Visit to a regional records service, which writes and checks case files on disc for courts and hospitals. Clerks change the discs by hand today. They want a desktop optical disc autoloader: load a pile, pass the discs one by one through a single drive, put them out again. Other regions will join the tender, so plan for 3,000 machines a year.

What the tender will ask:
- 100 discs a load, run through with nobody at the desk. Discs are 120 mm, up to 120.3 mm across, 1.1 to 1.5 mm thick, with a 15 mm hole, about 16 g each.
- Discs that fail the check must leave by a different way from good ones.
- These are legal records: nothing may touch a disc's recorded face except in its outer 3 mm or round the hub.
- No more than 10 s of handling per disc, besides the drive's own work.
- Desk space 220 mm wide and 600 mm deep, with everything that collects good discs. A shelf hangs 450 mm over the desk, and the machine is loaded under it.
- 3.5 kg at most without discs and adapter; one clerk moves it.
- One half-height SATA writer to SFF-8551, 146 x 41.3 x 170 mm. The service's own technicians must be able to change it with hand tools.
- USB 3.0 to the host. 12 V from a desktop adapter, 36 W at most, no mains inside.
- State readable on the front with the host's screen off.
- Covered when idle.
- Offices and record stores, 15 to 30 °C, 30 to 70 % humidity.

Our side: we mould and assemble small desktop equipment. Small moulded features hold ±0.07 mm as a rule, and ±0.05 mm at best with gauging. Assembly is by hand, and we have nobody to set mechanisms at the bench.

The designer's answer:

**What the desk and the disc allow**

A hundred discs at 1.35 mm pitch stand 135 mm high and weigh 100 x 0.016 x 9.81 = 15.7 N; I design for 17 N. The 450 mm shelf and the 220 mm width are the hard limits. The 3 mm contact rule governs every surface that a disc meets.

**One column, with the drive behind it**

A pick-up arm between an input and an output pile is the obvious layout. Side by side, two piles need 240 mm and break the width. In line, drive, tray and two piles take 170 + 3 x 120 = 530 mm before walls and connectors, and the arm needs two long axes.

I let gravity carry the discs instead. The pile stands over the open tray. A feeder drops one disc 33 mm into it, the drive works, a lifter takes the disc off, the tray withdraws, and the disc falls on a ramp. All powered moves except the tray's stay short. The body is 195 mm wide and 389 mm long.

**Parting the lowest disc**

A pusher that slides out the lowest disc would rub its face over 120 mm, so it is out. Three screw wheels at the rim do the work. Each has a ledge that carries the pile, a ramp that lowers it onto a level land, and a blade that enters over the lowest disc. Then the land ends and that disc falls.

Under load the discs may touch, so I aim the blade at the V between their edge chamfers. With 0.3 mm chamfers the V lies 0.8 to 1.4 mm over the land for a 1.1 mm disc, and 1.2 to 1.8 mm for a 1.5 mm disc. Both share 1.2 to 1.4 mm. The blade's edge is set at 1.28 ±0.055 mm, which needs gauging. It stands on a springy tongue moulded in one with the acetal wheel, so it can follow the V.

The drums centre the discs in a 120.6 mm circle. The ledges reach in to a radius of 58.1 mm, so they overlap a disc by 2.2 mm at most.

**One motor for three wheels**

Three motors would need synchronising. One ring gear of 168 teeth, module 0.8, locks all three 24-tooth wheels in step. The drive is a worm at 36:1, then 24:12, then 24:16 through the ring: 108:1. A 5,200 rpm motor gives 48 rpm, one disc in 1.25 s. Torque is 5.5 mN m x 108 x 0.43 = 0.255 N m, with the efficiency an estimate.

A full pile asks an estimated 0.21 N m, and 0.25 N m briefly as the blades enter. That leaves nothing at rated torque; the margin is the 0.35 N m peak. I must measure the need before release; if the peak falls short, the motor must grow. The single-start worm holds the train, so there is no brake.

**Taking the disc off the tray**

A hub gripper over the tray would stand in the falling disc's way and need another axis to swing clear. Two rim jaws park at the sides instead. Each spring gives 4.6 N x 13 / 76 = 0.8 N at the rim, and a 1.5 mm lip under the disc carries its weight.

One cam lets the springs close the jaws, then lifts them 14 mm, which puts the lips 9 mm over the tray's walls. The finger works at 16 mm against two springs of 1.2 N: 0.038 N m, or an estimated 0.045 with weight and friction. A 298:1 gearmotor gives 0.07.

The carriage is nylon and swells. If its 133 mm between pivots grows by 0.8 %, the jaws part by 1.06 mm; free, they close 1.8 mm past a 120 mm disc, so they still grip.

The jaws need gaps in the tray's side walls. The drive is therefore bought in an autoloader version.

**Two ways out**

An acetal ramp tips through 46° between a front chute at 22° and a rear slide at 24°. The slide leads through a hatch in the floor, and the legs hold the floor 48 mm off the desk to let failed discs out. The troughs have a flat bed 74 mm wide and flanks that rise to 124 mm, so a disc rides on its rim. The ramp uses the same type of gearmotor through 64:16 teeth; a disc's weight at the ramp's end asks only 0.16 N x 44 mm = 0.007 N m.

Good discs drop from a lip 65 mm over the desk into a loose bin on a foam mat. The bin holds (46 - 4) / 1.35 = 31 discs. To collect 100, the lip would have to rise at least 78 mm, and the open lid with it from 406 to 484 mm. The shelf forbids that. So the lid must lift off instead, and legs and bin must grow; the rods are then highest, at 304.5 + 78 = 382.5 mm or more. Stability, the longer fall into the bin, and loading in the 67.5 mm at most that is left under the shelf are to be tested.

**One steel blank holds the heights**

Drive, lifter and feeder must line up without setting. All three sit on one frame of 1 mm galvanised steel, laser cut and bent, which suits 3,000 a year without a press tool. Its cheeks stand 146.2 mm apart for the 146 mm drive.

Feeder and lifter beam each have two 3 mm pegs. The left holes are round and locate. The right ones are slots 4.15 mm long, which take up ±0.575 mm of difference in width; I estimate ±0.42 for the feeder.

**Mouldings, electronics and leads**

At this volume the plastic pieces are injection moulded: ABS for case and housings, with the reject slide in the tub's floor, acetal for chute, ramp, arms, jaws, feed wheels and most gears, nylon for carriage, step gear and pinion, glass-filled PBT for the cam, polycarbonate for lid and rods. Draft is 0.6 to 1° on most inner features.

The main board under the drive carries the USB hub, SATA bridge, controller and three motor drivers. Six optical sensors watch discs and positions. Four lamps show through the top of the nose. Leads run in clips along the cheeks, outside the ways of discs and drive.

**Assembly and service**

Feeder, lifter and top are built apart. Lifter and feeder go on the frame by their pegs, with a 146.2 mm block in the drive's bay until the screws are tight. The frame goes into the tub, and all leads are plugged into the main board from above while that bay is empty. The drive slides in from the rear and takes four M3 screws.

To change the drive, undo four screws from below and lift off the top, whose lamp lead has a 300 mm loop and a plug. The drive's screws then lie clear above the tub's rim.

**Verdict against the brief**

- 100 discs loaded: met for 1.2 mm discs at 1.35 mm pitch, top at 303.2 mm against rods ending at 304.5. Missed if all are 1.5 mm thick: with the same 0.15 mm stacking ring, 136.3 / 1.65 = 82 fit. A hundred would need 30 mm more on rods and legs alike, 382.5 + 60 = 442.5 mm, too close to the shelf to load: will the service accept 82?
- Full load unattended: missed. The bin must be emptied after 31 good discs.
- Disc range: to be tested. Very thin or thick discs under a full pile use up the blade's room, and square-edged discs offer no V: does the service use any? They would need another blade.
- Failed discs apart: met for single discs. They lie loose under the machine, and how many fit there before they block the hatch is to be tested.
- Outer 3 mm: met at the feeder (2.2 mm) and jaws (1.5 mm). Bouncing discs on the slides, and discs that tip over the bin's rim, are to be tested. At the chute's lip and the reject slide's end the 74 mm flat can touch a tipping disc 60 - (60² - 37²)^0.5 = 13 mm in, so both need a notch. Missed for failed discs, which land on the desk. They need a bin under the hatch that holds them by the hub; its size is to be worked out.
- Handling under 10 s: to be tested. Moves add up to 1.3 + 4 x 1.0 + 2 x 0.33 = 6 s.
- Width 195 of 220 mm, depth with bin and mat 513 of 600 mm, height with lid open 406 of 450 mm: met as drawn.
- Mass: 3.05 kg by estimate, met as drawn. Whether the longer legs, the taller bin and the one for failed discs fit into the remaining 3.5 - 3.05 = 0.45 kg is to be checked.
- No setting at the bench: not shown. The slots take up the width, but in height the tips of the jaws' lips have only 0.7 mm to the tray and 0.8 mm to the disc; the tolerances are still to be added up.
- Drive change with hand tools: met, but a retail drive with closed tray walls will not do as a spare. A source for the autoloader version and its spares must be secured.
- USB 3.0, 12 V, no mains inside: met. 36 W at most: open. The main board is fused at 2.5 A, or 30 W, but a fuse passes short peaks; those of drive and motors must be summed.
- State on the front: met only for a clerk who looks down on the nose. The lamps face up and cannot be read from straight ahead; their windows must move to the nose's front.
- Covered when idle: met, once the rods are pulled and the discs above their bases are lifted out. Nine vents in the lid, a slot in the nose, the front exit, and the vents and hatch in the floor stay open.
- Temperature and humidity: to be tested. The jaws still grip at 0.8 % of swell, but that figure is an estimate.

One more weak spot: I estimate that discs land flat in the bin up to a friction of about 0.25. Duller ones may lean on its rim, and the bin is then moved nearer.

**What I do next**

None of this is in the model below yet; all three hold up its release.

1. Lid, legs, good discs' bin, notches and lamp windows: redraw, then run a full load and measure the feeder's torque.
2. Failed discs' bin: size it, then drop discs into it.
3. Thick and square-edged discs: put both questions to the service.

design.py (build123d, millimetres) builds the pieces and their assembly, and ends with product, the parts list, where each made piece names the folder of its shop programs. Its other words: bodies: what moves as one, the first standing still; joins: how the copies of a body hold; joints: a tree, each at 0 in the pose drawn; stops: copies that meet at the end of a range; couples: gears, screws, belts and cables; followers: pushed along until they touch; springs: their two ends; cables: drawn only; order: each copy with the way it comes from, and how far; show: about six seconds of the product at work; beside: lies by the product; carries: the load of its use; yearly: how many are made in a year; spec: the ratings, loads, sizes and flows of such a product; drives: what moves each axis; tools: tool points with their payload; tolerances: datums, sizes and fits that matter, by piece. Part 1 of 3:

FILE: design.py
"""Desktop autoloader for 100 optical discs: screw feeder, one drive, rim lifter and two exits."""

import functools
from math import acos, asin, atan2, cos, degrees, hypot, pi, radians, sin, sqrt, tan

from build123d import *


SIDES = (1, -1)
CUT = Mode.SUBTRACT
FAR = 300

# Mouldings in general
WALL, INNER_WALL, RIB = 2.5, 2, 1.4
DRAFT, FINE_DRAFT, SEAM_GAP = 1, 0.6, 0.2
RUN, END_PLAY = 0.2, 0.5  # on a running diameter, and along it
BOSS_D, PILOT_D, CLEAR_D = 5.8, 2.3, 3.4  # for ST2.9 screws
SMALL_BOSS_D, SMALL_PILOT_D, SMALL_CLEAR_D = 4.6, 1.7, 2.4  # for ST2.2 screws

# Disc, ECMA-130
DISC_D, DISC_HOLE, DISC_T, DISC_PITCH = 120, 15, 1.2, 1.35
HOPPER_DISCS, BIN_DISCS = 45, 11

# Case: bulged sides, an arched top, a leaning back and a wavy joint between shell and tub
CASE_HALF, SIDE_R, SIDE_Z = 97.6, 750, 62
CROWN_Y, CROWN_Z, ARCH_R = 62, 197, 1000
SEAM_Y, BACK_Y, BACK_LEAN, EDGE_R = -84, 270, 5, 5.5
WAVE = [(45, 77.5), (77, 82.4), (120, 91.8), (165, 95)]
WAVE_LOW, WAVE_HIGH = WAVE[0][1], WAVE[-1][1]
HUMP_HALF, HUMP_Y, HUMP_DRAFT, HUMP_EDGE_R = 76.5, 120, 3, 2
HUMP_TOP = [(127.2, 211), (190, 201.3), (257, 185)]
HINGE_BAY_HALF, HINGE_BAY_Y = 66, 142

# Front panel. A row: height, half width and y of the crease, y of the middle
NOSE = [(46, 94.4, -87.6, -91), (66, 95, -89.2, -96), (93, 94.2, -93, -104.5), (124, 92, -97.5, -113), (156, 88.4, -99.7, -118), (190, 83.4, -99, -118.5)]
EXIT_HALF, EXIT_TOP, BROW_R = 65, 77.5, 2
HOOK_X, HOOK_DROP = 89, 4.5

# Deck
DECK_HALF, DECK_Z, DECK_T, WELL_D = 73, 186.3, 2.2, 127
FIELD_HALF, FIELD_DEPTH = 57, 31
LAMP_Y, LAMP_PITCH, LAMP_D = -97.5, 8, 3
LAMP_XS = [(k - 1.5) * LAMP_PITCH for k in range(4)]
NOSE_SLOT_Y, NOSE_SLOT = -111, (15, 2.6)
BUMPER_AT = (68, -57)
DECK_END, DECK_SCREWS = 157, [(s * x, y) for s in SIDES for x, y in ((79.5, 10), (79.5, 100), (68.5, 151))]
LAMP_BOARD, LAMP_BOARD_Z, LAMP_SCREW_X, LAMP_SOCKET_X = (60, 17), 174, 25, -12
BOARD_T, BOARD_CORNER_R, MAIN_HOLE_D = 1.6, 2, 3.2

# Lid, as it lies shut
HINGE_Y, HINGE_Z, LID_OPEN = 126.5, 205, 104
HINGE_D, HINGE_HEAD, HINGE_END_X, EAR_XS, KNUCKLE_X = 4, (6, 1.2), 72.8, (53, 55.4), 61.2
LID_HALF, LID_FRONT, LID_BOW_R, LID_CORNER_R, LID_EDGE_R, LID_WALL, LID_DRAFT = 76, -76.5, 215, 12, 4.5, 2.2, 2
LID_CROWN_Y, LID_CROWN_Z, LID_ARCH_R = 35, 220, 640
LID_END, TAIL_END, TAIL_HALF = 119.4, 139, 65.5
LID_PANEL_HALF, LID_PANEL_END, LID_PANEL_DEPTH = 54, -54.5, 0.5
VENTS = [(x, y) for x in (-40, 0, 40) for y in (83, 97, 111)]
VENT_BEAD, VENT_SLOT = (26, 9), (17, 2.4)
LABEL, LABEL_Y, LABEL_T = (120, 50), 32, 0.25
LABEL_Z = LID_CROWN_Z - LID_WALL - 0.8
LABEL_CORNERS = [(i * LABEL[0] / 2, k * LABEL[1] / 2, 1) for i, k in ((-1, -1), (1, -1), (1, 1), (-1, 1))]

# Tub and legs
TUB_Z, TUB_DRAFT, TUB_FRONT, TUB_BACK, TUB_CORNER_R = 48, 2, -82.7, 260, 18
TUB_SIDE = [(96, TUB_FRONT), (95, 60), (89.5, TUB_BACK)]
FLOOR_Z = TUB_Z + WALL
LEDGE_H, TUB_SEAM_Y, TUB_SEAM = 4.5, 180, (1.6, 0.4)
FEET = [(77, -39, -63), (-77, -39, -117), (77, 231, 63), (-77, 231, 117)]  # x, y and the way that the leg splays
PAD = (8, 1.5)
LEG = [(PAD[1], -5.3, 5.1, 10.2), (12, -9, 3.2, 11.8), (22, -14, 1.6, 13.4), (34, -24.5, -0.3, 15.8), (TUB_Z, -42, -2.6, 18)]  # height, heel, toe, width
LEG_LEAN, LEG_WALL = 14, 1.8
PLUG_FROM, PLUG_TO, PLUG_W, PLUG_H, PLUG_HEEL_R, LEG_SWING = -39.5, -3.8, 15, 7, 5, 7
LATCH_W, LATCH_ROOT, LATCH_SLIT, BARB = 6.4, 29, 1.1, 0.7
TUB_FEET, TUB_FOOT = [(s * x, y) for s in SIDES for x, y in ((81, 242), (45, -58))], (13, 4.5)

# Guide rods, bin and mat
ROD_CIRCLE, ROD_ANGLES = 68, (90, 210, 330)
ROD_BASE_D, ROD_BASE_TOP, ROD_L, ROD_D, ROD_TIP_D = 14, 204.5, 100, 12, 9
SPIGOT_D, SPIGOT_FLAT, SPIGOT_L, ROD_BORE, ROD_BORE_TOP, ROD_WALL = 10, 3.7, 20, 5, 10.5, 2.9
GUSSET_R, GUSSET_H, GUSSET_ANGLES = 16, 3.6, (-55, 0, 55)
BIN_Y, BIN_D, BIN_H, BIN_WALL, BIN_HUB = -174, 128, 46, 1.2, (38, 4)
MAT_T, MAT_HALF, MAT_APEX, MAT_BOW_R, MAT_CORNER_Y, MAT_BACK, MAT_EAR_R, MAT_HOLE_D = 4, 93, -258, 245, -225, -37, 13, 11.8

# The trough of chute, ramp and reject slide: a flat bed, two flanks that touch only the disc's rim, and fences
BED_HALF, TROUGH_HALF, FLANK_H, FENCE_H = 37, 62, 4.5, 8
LIP_Y, LIP_Z, ACCEPT = -82, 65.2, 22
TROUGH_GAP = 47.5  # chute and slide end this far from the ramp's axis
SLIDE_Z, SLIDE_END, REJECT, HATCH_END, HOOD_Y, HOOD_TOP = 77, 92, 24, 134, 95, 90
CHUTE_SCREWS = [(s * 25, -68) for s in SIDES]

# Half-height drive, SFF-8551; the tray's sizes are the autoloader version's
DRIVE, DRIVE_Y, DRIVE_Z = (146, 170, 41.3), 70, 104.7
DRIVE_HOLE_Y, DRIVE_HOLE_PITCH, DRIVE_HOLE_ROWS = 47.4, 79.2, (10, 21.8)
SATA_X, SATA_Z, SATA_PLUG = 22, 112, (46, 12, 8)
TRAY_HALF, TRAY_FRONT, TRAY_L, TRAY_Z, TRAY_TOP, SEAT_Z, TRAY_TRAVEL = 62, -66, 166, 125, 136.5, 133, 135
TRAY_GAP, TRAY_GAP_DEPTH = 32, 2.2  # in each side wall: its length, and its depth under the disc's seat

# Steel frame: one blank seats and locates drive, lifter and feeder
SHEET, BEND_R = 1, 1
FRAME_Z, FRAME_TOP, CHEEK_X, FLANGE_X, FLANGE_SCREW_X = 60, 155, DRIVE[0] / 2 + 0.1, 86, 80.5
FRAME_FLOOR, FRAME_FRONT, FLANGE_END, FRAME_BACK, BAY_TOP = (-42, 42), -88, 94, 214, 135
FRAME_SCREWS = [(s * 42, y) for s in SIDES for y in (-32, 32)]
STAND_Y, STAND_HALF, RELIEF = 177, 9, 2.5
STAND_SCREWS = [(s * FLANGE_SCREW_X, STAND_Y) for s in SIDES]
SHELL_SCREW_YS = (-76, 207)
FEEDER_SCREWS = [(s * FLANGE_SCREW_X, y) for s in SIDES for y in (-36, 55)]
FEEDER_PEGS, LOCATOR_D, LOCATOR_PLAY = [(s * FLANGE_SCREW_X, 30) for s in SIDES], 3, 0.15
SLOT_TRAVEL = 1  # the right cheek's holes for feeder and beam are this much longer than wide
LUG_T, TOWER_D, CLINCH_D, SHEET_PILOT_D = 2.5, 10.4, 4.2, 2.2
REST_X, REST_YS, JAW_NOTCH_YS = 65, (-20, 7), (-25, 13)  # the ledges for the lowered arms, and the notches that the open jaws swing into

# Leads run in clips along the cheeks, outside the ways of discs and drive
LEAD_X, LEAD_Z, LEAD_CLIP_YS = CHEEK_X - 4.5, 81, (-15, 35)
OUTER_LEAD_X, INNER_DROP_Y, OUTER_DROP_Y, DROP_CLIP_Z = CHEEK_X + SHEET + 4.5, 60, 133, 118
LAMP_PLUG, LAMP_PLUG_Y, LAMP_PLUG_Z = (7.5, 16, 24), 153, 121
RIBBON_X, RIBBON_Z, RIBBON_CLIP_YS = -67.5, 182.5, (45, 105)

# Main board and port plate
MAIN_BOARD, MAIN_Y, MAIN_Z = (96, 118), 196, 57
MAIN_SCREWS = [(s * 43, MAIN_Y + k * 54) for s in SIDES for k in SIDES]
PORT_PLATE, PORT_Z, PORT_WINDOW, PORT_SCREW_X = (108, 32), 69, (84, 26), 48
SOCKETS = {"supply": (-27, 229), "drive power": (-3, 220), "sata": (7, 200), "feed motor": (42, 178), "lift sensor": (42, 193), "lift motor": (29, 143), "select motor": (11, 143),
           "cam sensor": (-12, 143), "ramp sensor": (-27, 143), "lamps": (-42, 160), "home sensor": (-42, 176), "stack sensor": (-42, 188), "drop sensor": (-42, 200)}
USB_X, JACK_X, SWITCH_X, SWITCH_Z = 24, -3, -27, 3

# Feeder
FEEDER_HALF, FEEDER_FRONT, FEEDER_BACK, FEEDER_CORNERS = 84, -72, 118, (13, 6)
FEEDER_SPLIT, FEEDER_TOP, FEED_HOLE_D, COLLAR_D = 163, 180, 121.8, 125.6
FEEDER_FLOOR, FEEDER_ROOF = FRAME_TOP + INNER_WALL, FEEDER_TOP - INNER_WALL
COVER_SCREWS = [(s * x, y) for s in SIDES for x, y in ((34, -64), (30, 108))]
RING_MODULE, RING_TEETH, WHEEL_TEETH, DRIVER_TEETH = 0.8, 168, 24, 16
STEP_MODULE, STEP_TEETH, STEP_PINION_TEETH = 0.8, 24, 12
DRIVER_SHIFT, STEP_PINION_SHIFT, ROOT_FILLET = 0.4, 0.3, 0.3  # in modules
WORM_MODULE, WORM_WHEEL_TEETH, WORM_PITCH_D, WORM_L = 0.6, 36, 7.2, 12
WORM_LEAD, WORM_D, WORM_ROOT_D, WORM_GROOVE = pi * WORM_MODULE, WORM_PITCH_D + 2 * WORM_MODULE, WORM_PITCH_D - 2.5 * WORM_MODULE, 0.5
WHEEL_CIRCLE = RING_MODULE * (RING_TEETH + WHEEL_TEETH) / 2
WHEEL_ANGLES = [90 + k * 60 * 360 / RING_TEETH for k in (0, 1, -1)]  # sixty ring teeth apart, so that all three keep one phase
STEP_ANGLE, WORM_WHEEL_ANGLE = 56, 35
GEAR_Z, GEAR_W, HUB_TOP, GEAR_PIN, PIN_Z, WASHER_T = 160, 4.2, 172.8, (3, 20), 156, 0.5
CORE_R, THREAD_R, WHEEL_TOP, RIM_R = 16.5, 18.7, 174, 16  # the three drums centre the lowest discs in a circle of 120.6
STACK_Z, BLADE_Z, EDGE_Z, BLADE_EDGE, BLADE_BEVEL, LAND_T = 168.2, 167.1, 167.25, 0.2, 30, 1.4
EDGE_H, EDGE_BAND = 1.28, 0.055  # over the land: in the V between the rims of the two lowest discs, which are 1.1 to 1.5 thick (ECMA-130)
KNIFE_END, TONGUE_ROOT, ROOT_END, RAMP_FROM, RAMP_TO, LAND_END = 24, 55, 64, 250, 310, 357  # degrees round the wheel, from where its blade leaves the drum
TONGUE_R, TONGUE_Z, TONGUE_T, TONGUE_SLIT, TONGUE_FILLET = 12.2, 166.5, 2.2, 1.2, 1
HOME = TONGUE_ROOT + 90
RING_PLAY, RING_PAD_ANGLES = 0.15, (354, 25, 122, 154, 186, 244, 270, 296)
RING_Z, RING_W, RING_BORE, STEP_TOP, WORM_WHEEL_W = GEAR_Z, 3.7, 126.8, GEAR_Z + 2 * GEAR_W, 3
COLLAR_TOP = GEAR_Z + GEAR_W - 0.6  # the drums pass over it, tilted on their pins by the stack
WORM_WHEEL_Z = STEP_TOP + END_PLAY + 0.1
MOTOR, MOTOR_Y, MOTOR_Z, MOTOR_SHAFT, MOTOR_BOSS = (24.2, 30.5, 18.3), 81.5, WORM_WHEEL_Z + 1.2, (2, 15), (6.2, 1.8)
SHAFT_KNURL = (2.04, 8)  # across its crests, and its length
SENSOR_BODY, SENSOR_HOLE = (9, 9, 4.5), 12.5

# Lifter
BEAM_Z, BEAM_HALF, BEAM_BACK, BEAM_SCREW_X, BEAM_SCREW_YS, BEAM_PEG_Y = 96, 72, -66, 67, (-70, -83), -76.5
FUNNEL_XS, FUNNEL_Z = (-42, -21, 2, 21, 42), EXIT_TOP - 0.7
CAM_Y, CAM_Z, CAM_BASE_R, CAM_TIP_R, CAM_TURN, CAM_STOP = -84, 120, 5, 3, 180, 185
LIFT, OVERRUN, GRIP_LOBE, TRACK_HALF, FINGER_T, FINGER_HUB_R = 14, 1, 9, 4, 2, 4
GEARMOTOR_X, GEARMOTOR_HOLES, GEARMOTOR_SHAFT, GEARMOTOR_L = 10.5, 9, (3, 2.5), 25.5
POST_AT, POST_D, POST_FOOT, POST_TOP, POST_CHAMFER, KNURL_L = (24, -94), 4, 91, 168, 0.4, 8
CLIP_T, CLIP_GROOVE_D, CLIP_GROOVE_W = 0.6, 3.2, 0.65
SLEEVE_Z, SLEEVE_TOP, SLEEVE_BORE, CARRIAGE_Z = 102, 137, 4.1, 129
CUP_TOP, CUP_BORE = 150, 6
CLIP_Z = CUP_TOP + LIFT + OVERRUN
RETURN_D, RETURN_WIRE, RETURN_COILS, RETURN_FREE, RETURN_L = 5.2, 0.35, 24, 39, CLIP_Z - SLEEVE_TOP
PIVOT_AT, PIVOT_D, HUB_Z, ARM_SPLIT, ARM_X, ARM_T, ARM_TOP = (66.5, -76), 5, 116, 126, 63, 3.6, 134.5
JAW_HALF, JAW_R, JAW_WALL, JAW_LIP, LIP_HALF, JAW_SCREW_X, JAW_FLANGE = 12, 59.1, 2.8, 1.5, 6.5, 65.6, 1.2  # the jaws meet the disc before the arms meet their stops, even when the nylon carriage has swollen
PAD_X, PAD_Z, TAIL_FACE, TAIL_BACK, TAIL_FLANGE, ARM_STOP_X = (0.6, 3.4), 104, -1.5, (1.8, 1.2), 8, 25
ARM_UNDER = ARM_SPLIT - 1
SPRING_Y, SPRING_SEAT_X, HORN_X = -89, 52, 64
SPRING_D, SPRING_WIRE, SPRING_COILS, SPRING_FREE = 5, 0.5, 8, 19.5

# Selector
RAMP_Z, RAMP_HALF, SHAFT_W, SHAFT_HALF, RAMP_SCREW_X, RAMP_BED, END_THREAD = 93, 44, 6, 78.2, 22, 6, 7
SELECT_MODULE, SECTOR_TEETH, PINION_TEETH, JOURNAL_D = 0.6, 64, 16, 12
JOURNAL_PLAY, STOP_PLAY = 0.4, 0.6
SELECT_Z = RAMP_Z - SELECT_MODULE * (SECTOR_TEETH + PINION_TEETH) / 2 - JOURNAL_PLAY / 4
SECTOR_X, SECTOR_W, SECTOR_FACE, SECTOR_RIM_R, STOP_R, STOP_D, VANE_X, VANE_R = 77.7, 3, 5, 16.5, 14, 4, -15, 27.5
SLOT_SENSOR, SLOT_SENSOR_HOLES, SLOT_SENSOR_EAR, SLOT_SENSOR_PINS = (24.5, 6.3, 10.8), 19, 3.1, (9, 4, 2.5)


# ---------------------------------------------------------------- features


def polar(r, angle, centre=(0, 0)):
    return centre[0] + r * cos(radians(angle)), centre[1] + r * sin(radians(angle))


def slope(angle):
    return tan(radians(angle))


def facing(at, way):
    """A place whose z points that way; a screw's head lies on that side."""
    return Plane(origin=at, z_dir=way).location


def outline(points, radius=0):
    """A closed outline through points; a third number rounds that corner."""
    with BuildSketch() as sketch:
        with BuildLine():
            Polyline(*[p[:2] for p in points], close=True)
        make_face()
        for p in points:
            if r := p[2] if len(p) > 2 else radius:
                fillet(sketch.vertices().sort_by_distance((*p[:2], 0))[0], r)
    return sketch.face()


def rectangle(x0, x1, y0, y1, radius=0):
    return outline([(x0, y0), (x1, y0), (x1, y1), (x0, y1)], radius)


def both_sides(points):
    """The points of a right half, and their mirror images back again."""
    return [*points, *((-p[0], *p[1:]) for p in reversed(points))]


def circle(d, at=(0, 0)):
    return Pos(*at) * Face(Wire.make_circle(d / 2))


def obround(length, width, at=(0, 0), angle=0):
    with BuildSketch() as sketch:
        SlotOverall(length, width, rotation=angle)
    return Pos(*at) * sketch.face()


def ellipse(length, width, at=(0, 0)):
    return Pos(*at) * Face(Wire(Edge.make_ellipse(length / 2, width / 2)))


def fan(r0, r1, a0, a1):
    """Part of a ring, from one angle to another."""
    with BuildSketch() as sketch:
        with BuildLine():
            for r in (r0, r1):
                ThreePointArc(polar(r, a0), polar(r, (a0 + a1) / 2), polar(r, a1))
            for a in (a0, a1):
                Line(polar(r0, a), polar(r1, a))
        make_face()
    return sketch.face()


def rise(face, z0, z1, taper=0, mode=Mode.ADD, plane=Plane.XY):
    """Extrudes a face from z0 to z1 of a plane; with taper, its draft, it narrows on the way."""
    way = 1 if z1 > z0 else -1
    with BuildPart() as feature:
        extrude(face, abs(z1 - z0), dir=(0, 0, way))
        if taper:
            draft(feature.faces().filter_by(lambda f: abs(f.normal_at().Z) < 0.5), Plane(origin=(0, 0, 0), z_dir=(0, 0, way)), taper)
    return put(plane.offset(z0) * feature.part, mode)


def put(shape, mode):
    """Adds a shape to the piece that is being built, or cuts it away; PRIVATE only hands it back."""
    return shape if mode == Mode.PRIVATE else add(shape, mode=mode)


def across(face, x0=-FAR, x1=FAR, mode=Mode.ADD):
    """Extrudes a side view (y, z) across the machine."""
    return rise(face, x0, x1, mode=mode, plane=Plane.YZ)


def boss(at, root, tip, d=BOSS_D, mode=Mode.ADD, plane=Plane.XY):
    """A drafted round boss, d across at its tip."""
    return rise(circle(d + 2 * abs(tip - root) * slope(FINE_DRAFT), at), root, tip, FINE_DRAFT, mode, plane)


def bore(at, mouth, floor, d, plane=Plane.XY, lead=0.3, drafted=False):
    """A round hole with a lead-in; a long one is drafted."""
    way = 1 if floor > mouth else -1
    rise(circle(d, at), mouth, floor, FINE_DRAFT if drafted or abs(floor - mouth) > 5.5 * d else 0, CUT, plane)
    if lead:
        rise(circle(d + 2 * lead, at), mouth, mouth + way * (lead + 0.1), 45, CUT, plane)


def locator(at, z):
    """A chamfered peg under a moulding, for a hole in the frame."""
    rise(circle(LOCATOR_D, at), z, z - 1.5)
    rise(circle(LOCATOR_D, at), z - 1.5, z - 2.2, 35)


def turned(points, mode=Mode.ADD):
    """Revolves a half section (r, z) about z."""
    return revolve(Plane.XZ * outline(points), Axis.Z, mode=mode)


def gear(module, teeth, shift=0, root_fillet=0):
    """Involute teeth, 20 degrees, one of them on +x; each is thinned by 0.1 module for backlash."""
    pitch_r = module * teeth / 2
    base_r, tip_r, root_r = pitch_r * cos(radians(20)), pitch_r + (1 + shift) * module, pitch_r - (1.25 - shift) * module

    def half(r):
        roll = lambda q: tan(acos(base_r / q)) - acos(base_r / q)
        return degrees((pi / 2 - 0.1 + 2 * shift * slope(20)) / teeth + roll(pitch_r) - roll(max(r, base_r)))

    edges, low_r = [], max(root_r, base_r)
    for k in range(teeth):
        a = 360 * k / teeth
        for way in SIDES:
            edges.append(Edge.make_three_point_arc(*(polar(r, a + way * half(r)) for r in (low_r, (low_r + tip_r) / 2, tip_r))))
            if low_r > root_r:
                edges.append(Edge.make_line(*(polar(r, a + way * half(r)) for r in (root_r, low_r))))
        edges.append(Edge.make_line(polar(tip_r, a - half(tip_r)), polar(tip_r, a + half(tip_r))))
        edges.append(Edge.make_line(polar(root_r, a + half(root_r)), polar(root_r, a + 360 / teeth - half(root_r))))
    face = Face(Wire.combine(edges)[0])
    return face.fillet_2d(root_fillet * module, face.vertices().sort_by_distance((0, 0, 0))[:2 * teeth]) if root_fillet else face


def meshed(turn, teeth, toward, other_teeth):
    """The turn of a gear that lies in the direction toward from its mate, so that tooth meets gap."""
    return toward + 180 - 180 / other_teeth + (toward - turn) * teeth / other_teeth


def d_hole(d, flat):
    with BuildSketch() as sketch:
        Circle(d / 2)
        with Locations((0, flat)):
            Rectangle(d, d, mode=CUT)
    return sketch.face()


# ---------------------------------------------------------------- forms that several pieces share


def side_x(z, inset=0):
    return CASE_HALF - SIDE_R + sqrt((SIDE_R - inset) ** 2 - (z - SIDE_Z) ** 2)


def arch_z(y, inset=0):
    return CROWN_Z - ARCH_R + sqrt((ARCH_R - inset) ** 2 - (y - CROWN_Y) ** 2)


def back_y(z, inset=0):
    return BACK_Y - inset - (z - WAVE_HIGH) * slope(BACK_LEAN)


def lid_z(y, inset=0):
    return LID_CROWN_Z - LID_ARCH_R + sqrt((LID_ARCH_R - inset) ** 2 - (y - LID_CROWN_Y) ** 2)


def under_arc(points, floor=0):
    """The side view of all that lies under an arc through three points."""
    with BuildSketch() as sketch:
        with BuildLine():
            ThreePointArc(*points)
            Polyline(points[2], (points[2][0], floor), (points[0][0], floor), points[0])
        make_face()
    return sketch.face()


def under_arch(inset=0):
    return under_arc([(y, arch_z(y, inset)) for y in (-170, CROWN_Y, 320)])


def under_wave(lift=0):
    with BuildSketch() as sketch:
        with BuildLine():
            Spline(*[(y, z + lift) for y, z in WAVE], tangents=((1, 0), (1, 0)))
            Polyline((WAVE[-1][0], WAVE_HIGH + lift), (400, WAVE_HIGH + lift), (400, -50), (-200, -50), (-200, WAVE_LOW + lift), (WAVE[0][0], WAVE_LOW + lift))
        make_face()
    return sketch.face()


@functools.cache
def case_form(inset=0):
    """The shell's outside, or what lies a distance inside it."""
    low, high, front = TUB_Z - 8 - inset, CROWN_Z + 10, SEAM_Y - 50 - inset
    with BuildPart() as form:
        with BuildSketch(Plane.XZ.offset(-front)):
            with BuildLine():
                for s in SIDES:
                    ThreePointArc(*[(s * side_x(z, inset), z) for z in (low, (low + high) / 2, high)])
                for z in (low, high):
                    Line((-side_x(z, inset), z), (side_x(z, inset), z))
            make_face()
        extrude(amount=450, dir=(0, 1, 0))
        across(under_arch(inset), mode=Mode.INTERSECT)
        across(outline([(back_y(z, inset), z) for z in (0, FAR)] + [(400, FAR), (400, 0)]), mode=CUT)
        fillet([e for e in form.edges() if e.center().Z > low + 1 and e.center().Y > front + 1], EDGE_R - inset)
    return form.part


@functools.cache
def hump_form(inset=0):
    """The raised rear deck, rounded about the lid's hinge."""
    low, nose_r = 168 - inset, HUMP_TOP[0][1] - HINGE_Z - inset
    half = HUMP_HALF + (CROWN_Z - low) * slope(HUMP_DRAFT) - inset
    front, middle, back = [(y, z - inset) for y, z in HUMP_TOP]
    back = (back[0] - inset, back[1])
    with BuildPart() as form:
        with BuildSketch(Plane.YZ):
            with BuildLine():
                top = ThreePointArc(front, middle, back)
                nose = JernArc(front, -(top % 0), nose_r, 81)
                Polyline(back, (back[0] + (back[1] - low) * slope(BACK_LEAN), low), ((nose @ 1).X - (HINGE_Z - low) * slope(2), low), nose @ 1)
            make_face()
        extrude(amount=FAR, both=True)
        rise(rectangle(-half, half, 0, FAR), low, 230, HUMP_DRAFT, Mode.INTERSECT)
        if not inset:
            fillet(form.edges().filter_by(lambda e: abs(e.center().X) > 1 and e.center().Z > low + 1 and e.center().Y < back[0] - 1), HUMP_EDGE_R)
    return form.part


@functools.cache
def nose_form(inset=0):
    """The bowed front with its two bevels, up to the arch."""
    with BuildPart() as form:
        for z, half, crease, middle in NOSE:
            corner, back = (half - inset * 0.7, crease + inset * 0.9), SEAM_Y + 8 + inset
            edge = (2 * side_x(z, inset) - corner[0], 2 * (SEAM_Y - 1 + inset * 0.6) - corner[1])
            with BuildSketch(Plane.XY.offset(z)):
                with BuildLine():
                    ThreePointArc(corner, (0, middle + inset), (-corner[0], corner[1]))
                    Polyline(*both_sides([corner, edge, (edge[0], back + 10)]))
                make_face()
        loft()
        add(case_form(inset), mode=Mode.INTERSECT)
        if not inset:
            fillet(form.edges().sort_by_distance((0, NOSE[-1][3], NOSE[-1][0]))[0], BROW_R)
    return form.part


def tub_plan(inset):
    (x0, y0), (x1, y1), (x2, y2) = TUB_SIDE
    with BuildSketch() as sketch:
        with BuildLine():
            for s in SIDES:
                ThreePointArc((s * (x0 - inset), y0 + inset), (s * (x1 - inset), y1), (s * (x2 - inset), y2 - inset))
            Line((x0 - inset, y0 + inset), (inset - x0, y0 + inset))
            Line((x2 - inset, y2 - inset), (inset - x2, y2 - inset))
        make_face()
        fillet(sketch.vertices().group_by(Axis.Y)[-1], TUB_CORNER_R - inset)
    return sketch.face()


def tub_form(inset=0, mode=Mode.ADD):
    high = WAVE_HIGH + 8 + inset
    return loft([Pos(0, 0, z) * tub_plan(inset - (z - TUB_Z) * slope(TUB_DRAFT)) for z in (TUB_Z + inset, high)], ruled=True, mode=mode)


def ledge_form(inset=0):
    """The rim that carries the shell where the tub draws in; its underside follows the wave."""
    half, back = side_x(WAVE_HIGH) - inset, BACK_Y - inset
    with BuildPart() as form:
        rise(outline(both_sides([(half - 5, 20), (half, 115), (half, back, EDGE_R - inset)])), WAVE_HIGH + 1, WAVE_LOW - 10, DRAFT)
        across(under_wave(inset - LEDGE_H), mode=CUT)
    return form.part


def trough(drop=0, fences=True):
    """The section of the room above a trough whose bed lies at -drop."""
    half = TROUGH_HALF if fences else TROUGH_HALF + 10
    flank = FLANK_H * (half - BED_HALF) / (TROUGH_HALF - BED_HALF)
    with BuildSketch() as sketch:
        add(outline(both_sides([(BED_HALF, -drop), (half, flank - drop), (half + 1, 50)])))
        if fences:
            add(rectangle(-100, 100, FENCE_H, 50))
    return sketch.face()


def trough_plane(y, z, angle):
    """Across a trough whose bed passes through (y, z) and climbs rearward at that angle."""
    return Plane((0, y, z), (1, 0, 0), (0, -cos(radians(angle)), -sin(radians(angle))))


def slide_form(inset=0):
    """The reject slide that rises from the tub's floor, or its hollow."""
    half = TROUGH_HALF + 3.2 - inset
    with BuildPart() as form:
        rise(rectangle(-half, half, TROUGH_GAP + inset, SLIDE_END + 2 * inset), TUB_Z + 1 - 2 * inset, SLIDE_Z + 15, DRAFT)
        rise(trough(inset, not inset), -100, 100, mode=CUT, plane=trough_plane(TROUGH_GAP, SLIDE_Z, -REJECT))
    return form.part


def hood_form(inset=0):
    """The hood over the hatch, which turns a bouncing disc's nose down through the floor, or its hollow."""
    half, low, lean = TROUGH_HALF + 3.2 - inset, TUB_Z + 1 - 2 * inset, (HATCH_END - HOOD_Y) / (HOOD_TOP - 1 - TUB_Z)
    roof = [(HATCH_END + (WALL - inset) * hypot(1, lean) - (z - TUB_Z) * lean, z) for z in (low, HOOD_TOP + inset / 2)]
    mouth = [(SLIDE_END - 4, HOOD_TOP + inset / 2), (SLIDE_END - 4, low)] if inset else [(HOOD_Y, HOOD_TOP), (SLIDE_END - 0.6, SLIDE_Z - 12), (SLIDE_END - 2, low)]
    with BuildPart() as form:
        rise(rectangle(-half, half, TROUGH_GAP, HATCH_END + 20), low, HOOD_TOP + 5, DRAFT)
        across(outline(roof + mouth), mode=Mode.INTERSECT)
    return form.part


def chute_block(inset=0, mode=Mode.ADD):
    half, back = TROUGH_HALF + 2.4 - inset, -TROUGH_GAP + 3 * inset
    return rise(rectangle(-half, half, LIP_Y - 0.3 + inset, back), TUB_Z - inset, LIP_Z + 30, FINE_DRAFT, mode)


def chute_form(inset=0):
    with BuildPart() as form:
        chute_block(inset)
        rise(trough(inset, not inset), -100, 100, mode=CUT, plane=trough_plane(LIP_Y, LIP_Z, ACCEPT))
    return form.part


@functools.cache
def lid_form(inset=0):
    low = DECK_Z - 2 - inset
    grow = inset - (CROWN_Z - 5 - low) * slope(LID_DRAFT)
    half, back = LID_HALF - grow, TAIL_END + 10 + inset
    with BuildPart() as form:
        with BuildSketch() as plan:
            add(rectangle(-half, half, -FAR, back))
            add(circle(2 * (LID_BOW_R - grow), (0, LID_FRONT + LID_BOW_R)), mode=Mode.INTERSECT)
            fillet(plan.vertices().group_by(Axis.Y)[0], LID_CORNER_R - grow)
        rise(plan.face(), low, LID_CROWN_Z + 5, LID_DRAFT)
        across(under_arc([(y, lid_z(y, inset)) for y in (-100, LID_CROWN_Y, 170)]), mode=Mode.INTERSECT)
        fillet([e for e in form.faces().sort_by(Axis.Z)[-1].edges() if e.center().Y < TAIL_END], LID_EDGE_R - inset)
    return form.part


def field(grow=0):
    """The half oval of the indicator field, with a slight overlap into the deck."""
    with BuildSketch() as sketch:
        add(ellipse(2 * (FIELD_HALF + grow), 2 * (FIELD_DEPTH + grow), (0, SEAM_Y + 1)))
        add(rectangle(-FAR, FAR, SEAM_Y + 0.5, FAR), mode=CUT)
    return sketch.face()


def leg_plug(grow=0, short=0):
    """Round at the toe and square at the heel, so that a leg goes in one way round only."""
    half, heel, toe = PLUG_W / 2 + grow, PLUG_FROM - grow, PLUG_TO + grow - short
    with BuildSketch() as sketch:
        with BuildLine():
            FilletPolyline((toe - half, half), (heel, half), (heel, -half), (toe - half, -half), radius=PLUG_HEEL_R + grow)
            ThreePointArc((toe - half, -half), (toe, 0), (toe - half, half))
        make_face()
    return sketch.face()


FOOT_PLACES = [Pos(x, y) * Rot(0, 0, a) for x, y, a in FEET]
ROD_PLACES = [polar(ROD_CIRCLE, a) for a in ROD_ANGLES]
SHELL_SCREWS = [(s * FLANGE_SCREW_X, y, FRAME_TOP + lug) for s in SIDES for y, lug in zip(SHELL_SCREW_YS, (LUG_T, 0))]
LEG_FRAME = Plane(Rot(0, LEG_LEAN, 0))  # the upright leg, as it lies in the leaning frame of its mould
BACK_WALL = Plane((0, TUB_BACK + (PORT_Z - TUB_Z) * slope(TUB_DRAFT), PORT_Z), (-1, 0, 0), (0, 1, -slope(TUB_DRAFT)))  # z points out of the machine
WINDOW_Z, WINDOW_FLANGE = round(arch_z(LAMP_Y), 1) - 3.5, 1
HINGE_R = (HINGE_D + RUN) / 2


# ---------------------------------------------------------------- case


def hinge_bay(grow=0):
    return rectangle(-HINGE_BAY_HALF - grow, HINGE_BAY_HALF + grow, HUMP_Y - 10, HINGE_BAY_Y + grow)


def hinge_slot(s, mode):
    """A hinge pin runs in its round end, which bears the pull when the open lid is pushed"""
    mouth = HINGE_R + (HINGE_Z - DECK_Z) * slope(FINE_DRAFT)
    with BuildPart() as slot:
        with BuildSketch(Plane.YZ):
            with BuildLine():
                ThreePointArc((HINGE_Y - HINGE_R, HINGE_Z), (HINGE_Y, HINGE_Z + HINGE_R), (HINGE_Y + HINGE_R, HINGE_Z))
                Polyline((HINGE_Y + HINGE_R, HINGE_Z), (HINGE_Y + mouth, DECK_Z), (HINGE_Y - mouth, DECK_Z), (HINGE_Y - HINGE_R, HINGE_Z))
            make_face()
        extrude(amount=FAR, both=True)
        rise(rectangle(s * (HINGE_BAY_HALF - 1), s * (HINGE_END_X + 0.7), HUMP_Y, HINGE_BAY_Y), DECK_Z, HINGE_Z + 4, FINE_DRAFT, Mode.INTERSECT)
    return put(slot.part, mode)


def make_shell():
    with BuildPart() as bay_walls:
        rise(hinge_bay(2.5), DECK_Z + 30, DECK_Z, FINE_DRAFT)
        for s in SIDES:
            rise(rectangle(s * HINGE_BAY_HALF, s * (HINGE_END_X + 3), HINGE_Y - 4.8, HINGE_Y + 4.8), DECK_Z + 30, DECK_Z, FINE_DRAFT)
        add(hump_form(WALL / 2), mode=Mode.INTERSECT)
    with BuildPart() as shell:
        add(case_form())
        add(hump_form())
        add(case_form(WALL), mode=CUT)
        add(hump_form(WALL), mode=CUT)
        add(bay_walls.part)
        across(under_wave(), mode=CUT)
        rise(rectangle(-FAR, FAR, -FAR, SEAM_Y + SEAM_GAP), 0, FAR, mode=CUT)
        # opening for the deck, and the bay in which the lid's tail swings
        rise(rectangle(-DECK_HALF, DECK_HALF, -FAR, HUMP_Y), DECK_Z - 10, CROWN_Z + 1, mode=CUT)
        rise(hinge_bay(0.3), DECK_Z + 30, DECK_Z - 1, FINE_DRAFT, CUT)
        for s in SIDES:
            hinge_slot(s, CUT)
        # bosses for the deck, and for the four screws from below
        for x, y in DECK_SCREWS:
            boss((x, y), arch_z(y, 1.8) if y < HUMP_Y else HINGE_Z + 1.6, DECK_Z, SMALL_BOSS_D)
            bore((x, y), DECK_Z, arch_z(y, WALL) if y < HUMP_Y else HINGE_Z - 1, SMALL_PILOT_D)
        for x, y, z in SHELL_SCREWS:
            boss((x, y), arch_z(y, 1.8), z)
            bore((x, y), z, min(z + 24, arch_z(y, WALL)), PILOT_D)
    return shell.part


def make_front_panel():
    with BuildPart() as fittings:
        # the exit's reveal
        rise(rectangle(-EXIT_HALF - 2.8, EXIT_HALF + 2.8, 0, EXIT_TOP + 2.8), -SEAM_Y + 30, -SEAM_Y, DRAFT, plane=Plane.XZ)
        for s in SIDES:
            # lugs that the shell's screws clamp on the frame
            lug = rectangle(s * FLANGE_SCREW_X - 4.8, s * FLANGE_SCREW_X + 4.8, FRAME_TOP - 0.3, FRAME_TOP + LUG_T + 0.3)
            rise(lug, 108, -SHELL_SCREW_YS[0] - 4.5, FINE_DRAFT, plane=Plane.XZ)
            # hooks over the tub's front wall
            rise(rectangle(s * HOOK_X - 1.1, s * HOOK_X + 1.1, WAVE_LOW - HOOK_DROP + 0.5, WAVE_LOW + 5), 96, -TUB_FRONT - 4.5, FINE_DRAFT, plane=Plane.XZ)
        with BuildPart(mode=Mode.INTERSECT):
            add(nose_form(WALL / 2))
            rise(rectangle(-100, 100, SEAM_Y + 1, 0), 0, FAR)
    with BuildPart() as panel:
        add(nose_form())
        add(nose_form(WALL), mode=CUT)
        rise(rectangle(-FAR, FAR, SEAM_Y, FAR), 0, FAR, mode=CUT)
        add(fittings.part)
        across(outline([(SEAM_Y + 1, 0), (SEAM_Y + 1, TUB_Z - 0.5), (SEAM_Y - 20, TUB_Z - 0.1), (SEAM_Y - 20, 0)]), mode=CUT)
        rise(rectangle(-EXIT_HALF - 0.6, EXIT_HALF + 0.6, 0, EXIT_TOP + 0.4, 1), -SEAM_Y + 30, -SEAM_Y - 2, DRAFT, CUT, Plane.XZ)
        rise(field(SEAM_GAP), arch_z(SEAM_Y - FIELD_DEPTH, WALL + 0.3), FAR, mode=CUT)
        for s in SIDES:
            bore((s * FLANGE_SCREW_X, SHELL_SCREW_YS[0]), FRAME_TOP - 1, FRAME_TOP + 4, CLEAR_D, lead=0)
            add(hook_throat(s), mode=CUT)
    return panel.part


def hook_throat(s):
    with BuildPart() as throat:
        rise(rectangle(s * HOOK_X - 2, s * HOOK_X + 2, SEAM_Y + 0.05, SEAM_Y + 3.2), WAVE_LOW - HOOK_DROP - 1, WAVE_LOW + 0.3, DRAFT)
    return throat.part


def make_deck():
    under, half = DECK_Z - DECK_T, DECK_HALF - SEAM_GAP
    with BuildPart() as tongue:
        rise(field(), DECK_Z - 15, DECK_Z + 1)
        across(under_arch(), mode=Mode.INTERSECT)
        across(under_arch(DECK_T), mode=CUT)
    with BuildPart() as walls:
        for s in SIDES:
            rise(outline([(s * x, y) for x, y in ((half, -70), (half, HUMP_Y - 0.3), (HINGE_BAY_HALF + 0.4, HUMP_Y - 0.3), (HINGE_BAY_HALF + 0.4, HUMP_Y - 2.3), (half - 2, HUMP_Y - 2.3), (half - 2, -70))]), DECK_Z, CROWN_Z + 1, FINE_DRAFT)
        across(under_arch(0.1), mode=Mode.INTERSECT)
    with BuildPart() as deck:
        rise(rectangle(-half, half, SEAM_Y + SEAM_GAP, DECK_END), under, DECK_Z)
        for y in (HINGE_Y - 4, HINGE_BAY_Y):  # ribs
            rise(rectangle(-HINGE_BAY_HALF, HINGE_BAY_HALF, y - 0.75, y + 0.75), under, under - 6, FINE_DRAFT)
        add(tongue.part)
        add(walls.part)
        # the well, with a collar down to the feeder and a bay for each rod
        rise(circle(WELL_D + 3.6), under, FEEDER_TOP + 0.5, DRAFT)
        rise(circle(WELL_D + 0.2), DECK_Z, FEEDER_TOP, DRAFT, CUT)
        for at in ROD_PLACES:
            rise(circle(ROD_BASE_D + 1.4, at), DECK_Z, FEEDER_TOP, DRAFT, CUT)
        for s in SIDES:
            rise(obround(7, 3, (s * BUMPER_AT[0], BUMPER_AT[1]), 90), DECK_Z, DECK_Z + 2, 10)
            # posts that close the shell's hinge slots under the pins
            rise(rectangle(s * (HINGE_BAY_HALF + 0.3), s * (HINGE_BAY_HALF + 3.5), HINGE_Y - HINGE_R, HINGE_Y + HINGE_R), DECK_Z, HINGE_Z - HINGE_R, FINE_DRAFT)
            rise(rectangle(s * (HINGE_BAY_HALF - 1.6), s * HINGE_BAY_HALF, FEEDER_BACK + 1, DECK_END - 1), under, under - 6, FINE_DRAFT)
            # bosses for the lamp board
            boss((s * LAMP_SCREW_X, LAMP_Y), arch_z(LAMP_Y, 1.5), LAMP_BOARD_Z + BOARD_T, SMALL_BOSS_D)
            bore((s * LAMP_SCREW_X, LAMP_Y), LAMP_BOARD_Z + BOARD_T, arch_z(LAMP_Y, DECK_T), SMALL_PILOT_D)
        # ears
        for x, y in DECK_SCREWS:
            if abs(x) > half:
                rise(obround(15, 8, (x * (1 - 4 / abs(x)), y)), under, DECK_Z)
            bore((x, y), under, DECK_Z, SMALL_CLEAR_D, lead=0)
        for x in LAMP_XS:
            rise(circle(LAMP_D + 2.6, (x, LAMP_Y)), arch_z(LAMP_Y, 1.5), WINDOW_Z, DRAFT)
            bore((x, LAMP_Y), WINDOW_Z, DECK_Z, LAMP_D, lead=0)
        rise(obround(*NOSE_SLOT, (0, NOSE_SLOT_Y)), DECK_Z - 10, DECK_Z, mode=CUT)
    return deck.part


def make_lamp_window():
    """A light pipe over its lamp; its leg stands on the board and its flange lies under the deck."""
    r, foot = LAMP_D / 2 + 0.02, LAMP_BOARD_Z + BOARD_T + 0.1 - WINDOW_Z
    with BuildPart() as window:
        turned([(0, -WINDOW_FLANGE), (r + 1.1, -WINDOW_FLANGE), (r + 1.1, 0), (r, 0), (r, 3), (r - 0.4, 3.6), (0, 3.6)])
        rise(rectangle(-1.25, 1.25, -2.1, 1.25), -WINDOW_FLANGE, foot, DRAFT)
        rise(rectangle(-r, r, -1, r), foot, foot + 1.2, mode=CUT)
    return window.part


def vent_slots(mode):
    for at in VENTS:
        rise(obround(*VENT_SLOT, at), lid_z(at[1], -1), lid_z(at[1], LID_WALL + 2), 2, mode)


def lid_panel(grow=0):
    """The room under the shallow field behind the lid's front edge."""
    with BuildPart() as panel:
        rise(rectangle(-LID_PANEL_HALF - grow, LID_PANEL_HALF + grow, LID_FRONT, LID_PANEL_END + grow), CROWN_Z + 8, LID_CROWN_Z)
        rise(circle(2 * (LID_BOW_R - LID_EDGE_R - 1.5 + grow), (0, LID_FRONT + LID_BOW_R)), CROWN_Z, LID_CROWN_Z, mode=Mode.INTERSECT)
        across(under_arc([(y, lid_z(y, LID_WALL - LID_PANEL_DEPTH - grow)) for y in (-100, LID_CROWN_Y, 170)]), mode=Mode.INTERSECT)
    return panel.part


def under_tail():
    return outline([(LID_END, 0), (LID_END, DECK_Z + 9), (LID_END + 3, HINGE_Z - 5), (HINGE_Y + 5, HINGE_Z - 5), (TAIL_END, HINGE_Z + 2), (FAR, HINGE_Z + 2), (FAR, 0)])

def make_lid():
    wall_y, rib_y, under = LID_END - LID_WALL - 1, LID_END - 22, HINGE_Z - 4.8
    with BuildPart() as knuckles:  # an ear for each pin's inner end and a rib ahead of the cheek bear a hand's push
        for s in SIDES:
            plan = [(EAR_XS[0], wall_y), (KNUCKLE_X, wall_y), (KNUCKLE_X, rib_y), (KNUCKLE_X + 2.6, rib_y), (KNUCKLE_X + 2.6, LID_END), (EAR_XS[1], LID_END), (EAR_XS[1], TAIL_END), (EAR_XS[0], TAIL_END)]
            rise(outline([(s * x, y) for x, y in plan]), LID_CROWN_Z, under - 1, FINE_DRAFT)
        across(outline([(rib_y + 1, LID_CROWN_Z), (rib_y + 1, lid_z(rib_y, 1.5)), (wall_y, under), (HINGE_Y + 3, under), (TAIL_END - 2, lid_z(TAIL_END, 1.5)), (TAIL_END - 2, LID_CROWN_Z)]), mode=Mode.INTERSECT)
    with BuildPart() as fittings:
        add(knuckles.part)
        for s in SIDES:
            # the end walls, which lean on the hump when the lid is open, and the hinge cheeks
            rise(rectangle(s * KNUCKLE_X, s * (LID_HALF + 2), wall_y, TAIL_END + 5), LID_CROWN_Z, DECK_Z, FINE_DRAFT)
        rise(rectangle(-LABEL[0] / 2 - 1, LABEL[0] / 2 + 1, LABEL_Y - LABEL[1] / 2 - 1, LABEL_Y + LABEL[1] / 2 + 1), LID_CROWN_Z, LABEL_Z)
        for x, y in VENTS:
            z = lid_z(y, LID_WALL)
            lean = Plane((x, y, z), (1, 0, 0), (0, y - LID_CROWN_Y, LID_ARCH_R))
            loft([lean.offset(0.3) * ellipse(*VENT_BEAD), lean.offset(-1) * ellipse(VENT_BEAD[0] - 5, VENT_BEAD[1] - 4)], ruled=True)
        add(lid_form(LID_WALL / 2), mode=Mode.INTERSECT)
    with BuildPart() as lid:
        add(lid_form())
        add(lid_form(LID_WALL), mode=CUT)
        add(lid_panel(), mode=CUT)
        add(fittings.part)
        across(under_arch(-0.05), mode=CUT)
        across(outline([(TAIL_END, 0), (TAIL_END, HINGE_Z + 2), (TAIL_END - 0.13, LID_CROWN_Z), (FAR, LID_CROWN_Z), (FAR, 0)]), mode=CUT)
        across(under_tail(), mode=CUT)
        for s in SIDES:
            rise(rectangle(s * (TAIL_HALF - 0.25), s * 100, LID_END - 0.25, FAR), LID_CROWN_Z, DECK_Z, FINE_DRAFT, CUT)
            bore((HINGE_Y, HINGE_Z), s * (TAIL_HALF + 1), s * (EAR_XS[0] - 1), HINGE_D + 0.1, Plane.YZ, 0)
        vent_slots(CUT)
    return lid.part


HINGE_L, HINGE_GROOVE = HINGE_END_X - EAR_XS[0], EAR_XS[1] - EAR_XS[0] + 0.1


def make_hinge_pin():
    """From the underside of its head; head and clip hold the lid's ear between them"""
    r, groove_r, (head_d, head_t) = HINGE_D / 2, CLIP_GROOVE_D / 2, HINGE_HEAD
    with BuildPart() as pin:
        turned([(0, -head_t), (head_d / 2, -head_t), (head_d / 2, 0), (r, 0), (r, HINGE_GROOVE), (groove_r, HINGE_GROOVE), (groove_r, HINGE_GROOVE + CLIP_GROOVE_W), (r, HINGE_GROOVE + CLIP_GROOVE_W), (r, HINGE_L), (0, HINGE_L)])
        chamfer(pin.edges().filter_by(GeomType.CIRCLE).sort_by(Axis.Z)[-1], POST_CHAMFER)
    return pin.part


def make_label():
    with BuildPart() as label:
        rise(outline(LABEL_CORNERS), 0, LABEL_T)
    return label.part


def chute_gap(grow, mode):
    return rise(rectangle(-EXIT_HALF - 0.3 - grow, EXIT_HALF + 0.3 + grow, -FAR / 2, LIP_Y + 2.2 + grow), WAVE_LOW + 1, TUB_Z - 1, FINE_DRAFT, mode)


def make_tub():
    with BuildPart() as ribs:
        # ribs that stiffen the walls and locate the shell
        for s in SIDES:
            for y, top in ((-60, WAVE_LOW + 4), (25, WAVE_LOW + 4), (110, WAVE_LOW)):
                rise(rectangle(s * 88.5, s * 99, y - 1, y + 1), FLOOR_Z - 1, top, FINE_DRAFT)
        with BuildPart(mode=Mode.INTERSECT):
            tub_form(WALL - 0.3)
        for s in SIDES:
            rise(rectangle(s * (side_x(WAVE_LOW + 4, WALL) - 0.25), s * 100, -FAR, 100), WAVE_LOW - 0.5, FAR, mode=CUT)
            # tabs on the ledge that locate the shell's rear
            tab_x = side_x(WAVE_HIGH + 3, WALL) - 0.2
            rise(rectangle(s * (tab_x - 1.4), s * tab_x, 236, 246), WAVE_HIGH - LEDGE_H + 1, WAVE_HIGH + 3, FINE_DRAFT)
    with BuildPart() as seams:  # a fine upright line in each side
        for s in SIDES:
            rise(rectangle(s * 88, s * 99, TUB_SEAM_Y - TUB_SEAM[0] / 2, TUB_SEAM_Y + TUB_SEAM[0] / 2), TUB_Z - 1, WAVE_HIGH - LEDGE_H + 1, FINE_DRAFT)
        tub_form(TUB_SEAM[1], CUT)
    with BuildPart() as tub:
        tub_form()
        add(seams.part, mode=CUT)
        add(ledge_form())
        tub_form(WALL, CUT)
        add(ledge_form(WALL), mode=CUT)
        across(under_wave(), mode=Mode.INTERSECT)
        add(ribs.part)
        chute_gap(0, CUT)
        # reject slide, and its hatch under the hood
        add(hood_form())
        add(hood_form(WALL), mode=CUT)
        add(slide_form())
        add(slide_form(WALL), mode=CUT)
        # keyed sockets for the legs
        for place in FOOT_PLACES:
            rise(place * leg_plug(2.5), FLOOR_Z - 1, TUB_Z + PLUG_H, DRAFT)
            rise(place * leg_plug(0.15), TUB_Z, TUB_Z + PLUG_H, FINE_DRAFT, CUT)
        # towers for the frame, bosses for its stands and the board
        for at in FRAME_SCREWS:
            boss(at, FLOOR_Z - 1, FRAME_Z, TOWER_D)
            rise(circle(TOWER_D - 3.4, at), TUB_Z, FRAME_Z - WALL, DRAFT, CUT)
            bore(at, FRAME_Z - WALL, FRAME_Z, CLEAR_D, lead=0)
        for at, top in [(at, FRAME_Z) for at in STAND_SCREWS] + [(at, MAIN_Z) for at in MAIN_SCREWS]:
            boss(at, FLOOR_Z - 1, top)
            bore(at, top, FLOOR_Z - 0.7, PILOT_D, drafted=True)
        # holes for the chute's screws and for the driver, and vents
        with BuildSketch(Plane.XY.offset(TUB_Z)):
            with Locations(*CHUTE_SCREWS):
                Circle(CLEAR_D / 2)
            with Locations(*[at[:2] for at in SHELL_SCREWS]):
                Circle(3.4)
            with Locations((0, MAIN_Y)), GridLocations(8, 40, 8, 2):
                SlotOverall(30, 3, rotation=90)
        extrude(amount=WALL, mode=CUT)
        # window and screw holes for the port plate
        for opening in port_openings():
            rise(opening, -TUB_BACK - 4, -TUB_BACK + 4, mode=CUT, plane=Plane.XZ)
    return tub.part


def port_openings():
    w, h = PORT_WINDOW
    return [rectangle(-w / 2, w / 2, PORT_Z - h / 2, PORT_Z + h / 2, 2), *(circle(CLEAR_D + 0.2, (s * PORT_SCREW_X, PORT_Z)) for s in SIDES)]


def make_chute():
    with BuildPart() as chute:
        add(chute_form())
        add(chute_form(INNER_WALL), mode=CUT)
        rise(rectangle(-FAR, FAR, LIP_Y + 1.8, 0), 0, FLOOR_Z, mode=CUT)
        for x, y in CHUTE_SCREWS:
            bed = LIP_Z + (y - LIP_Y) * slope(ACCEPT)
            boss((x, y), bed + 2, FLOOR_Z)
            bore((x, y), FLOOR_Z, bed - 2.8, PILOT_D + 0.1)
        add(chute_form(), mode=Mode.INTERSECT)
    return chute.part


def leg_hollow(mode=Mode.ADD):
    rows = [(z, heel + LEG_WALL * k, toe - LEG_WALL, w - 2 * LEG_WALL) for (z, heel, toe, w), k in zip(LEG[:3], (1, 1.1, 1.3))]
    rows[0] = (LEG[0][0] + 2.2, rows[0][1] - 0.6, rows[0][2] - 0.5, rows[0][3])
    rows += [(34, -22, -2.2, 11), (TUB_Z, PLUG_FROM + 3.3, PLUG_TO - 1.2, PLUG_W - 3.4), (TUB_Z + PLUG_H + 4, PLUG_FROM + 0.5, PLUG_TO - 3.2, PLUG_W - 3)]
    return loft([LEG_FRAME.offset(z) * obround(toe - heel, w, ((toe + heel) / 2, 0)) for z, heel, toe, w in rows], ruled=True, mode=mode)


def latch_slit(s, mode=Mode.ADD):
    slit = rectangle(PLUG_TO - 12, 12, s * (LATCH_W / 2 - 0.3), s * (LATCH_W / 2 + LATCH_SLIT + 0.3))
    return rise(slit, TUB_Z + PLUG_H + 4, LATCH_ROOT, FINE_DRAFT, mode, LEG_FRAME)


def make_leg():
    top = TUB_Z + PLUG_H
    with BuildPart() as leg:
        loft([LEG_FRAME.offset(z) * obround(toe - heel, w, ((toe + heel) / 2, 0)) for z, heel, toe, w in LEG])
        # sole and shoulder fall away from the parting
        rise(outline([(0, PAD[1]), (12, PAD[1] + 0.14), (12, TUB_Z - 0.14), (0, TUB_Z), (-12, TUB_Z - 0.14), (-12, PAD[1] + 0.14)]), -60, 20, mode=Mode.INTERSECT, plane=Plane(LEG_FRAME.location * Plane.YZ.location))
        # the plug tapers at the toe, so that it swings in about the heel, whose hook then lies on the socket's rim
        loft([LEG_FRAME.offset(TUB_Z - 0.2) * leg_plug(), LEG_FRAME.offset(top) * leg_plug(-0.08, 0.8)], ruled=True)
        hook = [(PLUG_FROM + 2.5, top - 1), (PLUG_FROM + 0.2, top - 1), (PLUG_FROM + 0.2, top + 0.05), (PLUG_FROM - 0.8, top + 0.25), (PLUG_FROM - 0.8, top + 1.8), (PLUG_FROM + 2.5, top + 1.8)]
        rise(outline(hook), -2.4, 2.4, plane=Plane(LEG_FRAME.location * Plane.XZ.location))
        # the latch between two slits; its barb has a lead-in of 25 degrees
        barb = [(PLUG_TO - 3, top - 1), (PLUG_TO - 1.1, top - 1), (PLUG_TO - 1.1, top + 0.1), (PLUG_TO + BARB, top + 0.1), (PLUG_TO + BARB, top + 0.6), (PLUG_TO - 0.5, top + 3.2), (PLUG_TO - 3, top + 3.2)]
        rise(outline(barb), -1.5, 1.5, plane=Plane(LEG_FRAME.location * Plane.XZ.location))
        leg_hollow(CUT)
        for s in SIDES:
            latch_slit(s, CUT)
    return leg.part


def rod_grooves(mode):
    """A groove on the side away from the discs, parted by a cross rib."""
    for z0, z1 in ((ROD_BORE_TOP + 2.5, 52), (54, ROD_L - 2.5)):
        radius = [(ROD_D + (ROD_TIP_D - ROD_D) * z / ROD_L) / 2 for z in (z0, z1)]
        rise(outline(both_sides([(r - ROD_WALL, z) for r, z in zip(radius, (z0, z1))]), 1), ROD_D / 2 + 0.5, ROD_WALL - min(radius), 3, mode, Plane.YZ)


def rod_bore(mode):
    return rise(circle(ROD_BORE, (0.3, 0)), -SPIGOT_L, ROD_BORE_TOP, FINE_DRAFT, mode)


def make_rod():
    r, flat, taper = (SPIGOT_D - RUN) / 2, SPIGOT_FLAT - RUN / 2, SPIGOT_L * slope(FINE_DRAFT)
    with BuildPart() as rod:
        turned([(0, -SPIGOT_L), (r - taper - 0.5, -SPIGOT_L), (r - taper, 1 - SPIGOT_L), (r, 0), (ROD_D / 2, 0), (ROD_TIP_D / 2, ROD_L, 2), (0, ROD_L)])
        # the flat faces the discs: it keeps the groove away from them, and leaves the socket a thick wall there
        rise(outline([(-flat, 0), (taper - flat, -SPIGOT_L), (-ROD_D, -SPIGOT_L), (-ROD_D, 0)]), -ROD_D, ROD_D, mode=CUT, plane=Plane.XZ)
        rod_grooves(CUT)
        rod_bore(CUT)
    return rod.part


def bin_section(inset):
    r, (hub_d, hub_h) = BIN_D / 2 - inset, BIN_HUB
    return [(0, hub_h - BIN_WALL + inset), (hub_d / 2 - 1 + inset * 0.6, hub_h - BIN_WALL + inset), (hub_d / 2 + 1 + inset * 0.6, inset), (r - BIN_H * slope(1.3), inset, 2.4 - inset), (r, BIN_H)]


def make_bin():
    with BuildPart() as cup:
        turned(bin_section(0) + bin_section(BIN_WALL)[::-1])
    return cup.part


MAT_HOLES = [foot[:2] for foot in FEET[:2]]
EAR_X, EAR_Y = FEET[0][0], FEET[0][1] + MAT_EAR_R + 1
MAT_CORNERS = [(0, MAT_APEX, MAT_BOW_R), *both_sides([(MAT_HALF, MAT_CORNER_Y, 5), (EAR_X + MAT_EAR_R - 1, EAR_Y, MAT_EAR_R), (EAR_X - 22, EAR_Y, MAT_EAR_R), (EAR_X - 36, MAT_BACK, MAT_EAR_R)])]


def make_mat():
    with BuildPart() as mat:
        rise(outline(MAT_CORNERS), 0, MAT_T)
        for at in MAT_HOLES:
            rise(circle(MAT_HOLE_D, at), 0, MAT_T, mode=CUT)
    return mat.part


def make_disc():
    r, hole = DISC_D / 2, DISC_HOLE / 2
    with BuildPart() as disc:
        turned([(hole, 0), (r - 0.3, 0), (r, 0.3), (r, DISC_T - 0.3), (r - 0.3, DISC_T), (18, DISC_T), (18, DISC_PITCH), (16.5, DISC_PITCH), (16.5, DISC_T), (hole, DISC_T)])
    return disc.part


# ---------------------------------------------------------------- feeder

WHEELS = [polar(WHEEL_CIRCLE, a) for a in WHEEL_ANGLES]
STEP_AT = polar(RING_MODULE * ((RING_TEETH + DRIVER_TEETH) / 2 + DRIVER_SHIFT), STEP_ANGLE)
WORM_WHEEL_AT = polar(STEP_MODULE * ((STEP_TEETH + STEP_PINION_TEETH) / 2 + STEP_PINION_SHIFT), WORM_WHEEL_ANGLE, STEP_AT)
WORM_X = WORM_WHEEL_AT[0] + (WORM_MODULE * WORM_WHEEL_TEETH + WORM_PITCH_D) / 2
GEAR_PINS = [*WHEELS, STEP_AT, WORM_WHEEL_AT]
MOTOR_PLACE = Plane((WORM_X, MOTOR_Y, MOTOR_Z), (1, 0, 0), (0, -1, 0)).location
RIM_SENSOR_R = COLLAR_D / 2 + 0.4
# Reflective sensors: the middle of the face, the way it looks, and the height of its seat
HOME_SENSOR = ((WHEELS[0][0] - RIM_R - 3.1, WHEELS[0][1]), 0, 169.5)
STACK_SENSOR = (polar(RIM_SENSOR_R, 150), 330, 166.5)
LIFT_SENSOR = (polar(RIM_SENSOR_R, 40), 220, SEAT_Z + LIFT + 1.8)
DROP_SENSOR = (polar(RIM_SENSOR_R, 140), 320, TRAY_TOP + 6)
LEAD_NOTCH_XS = (-45, WORM_X)
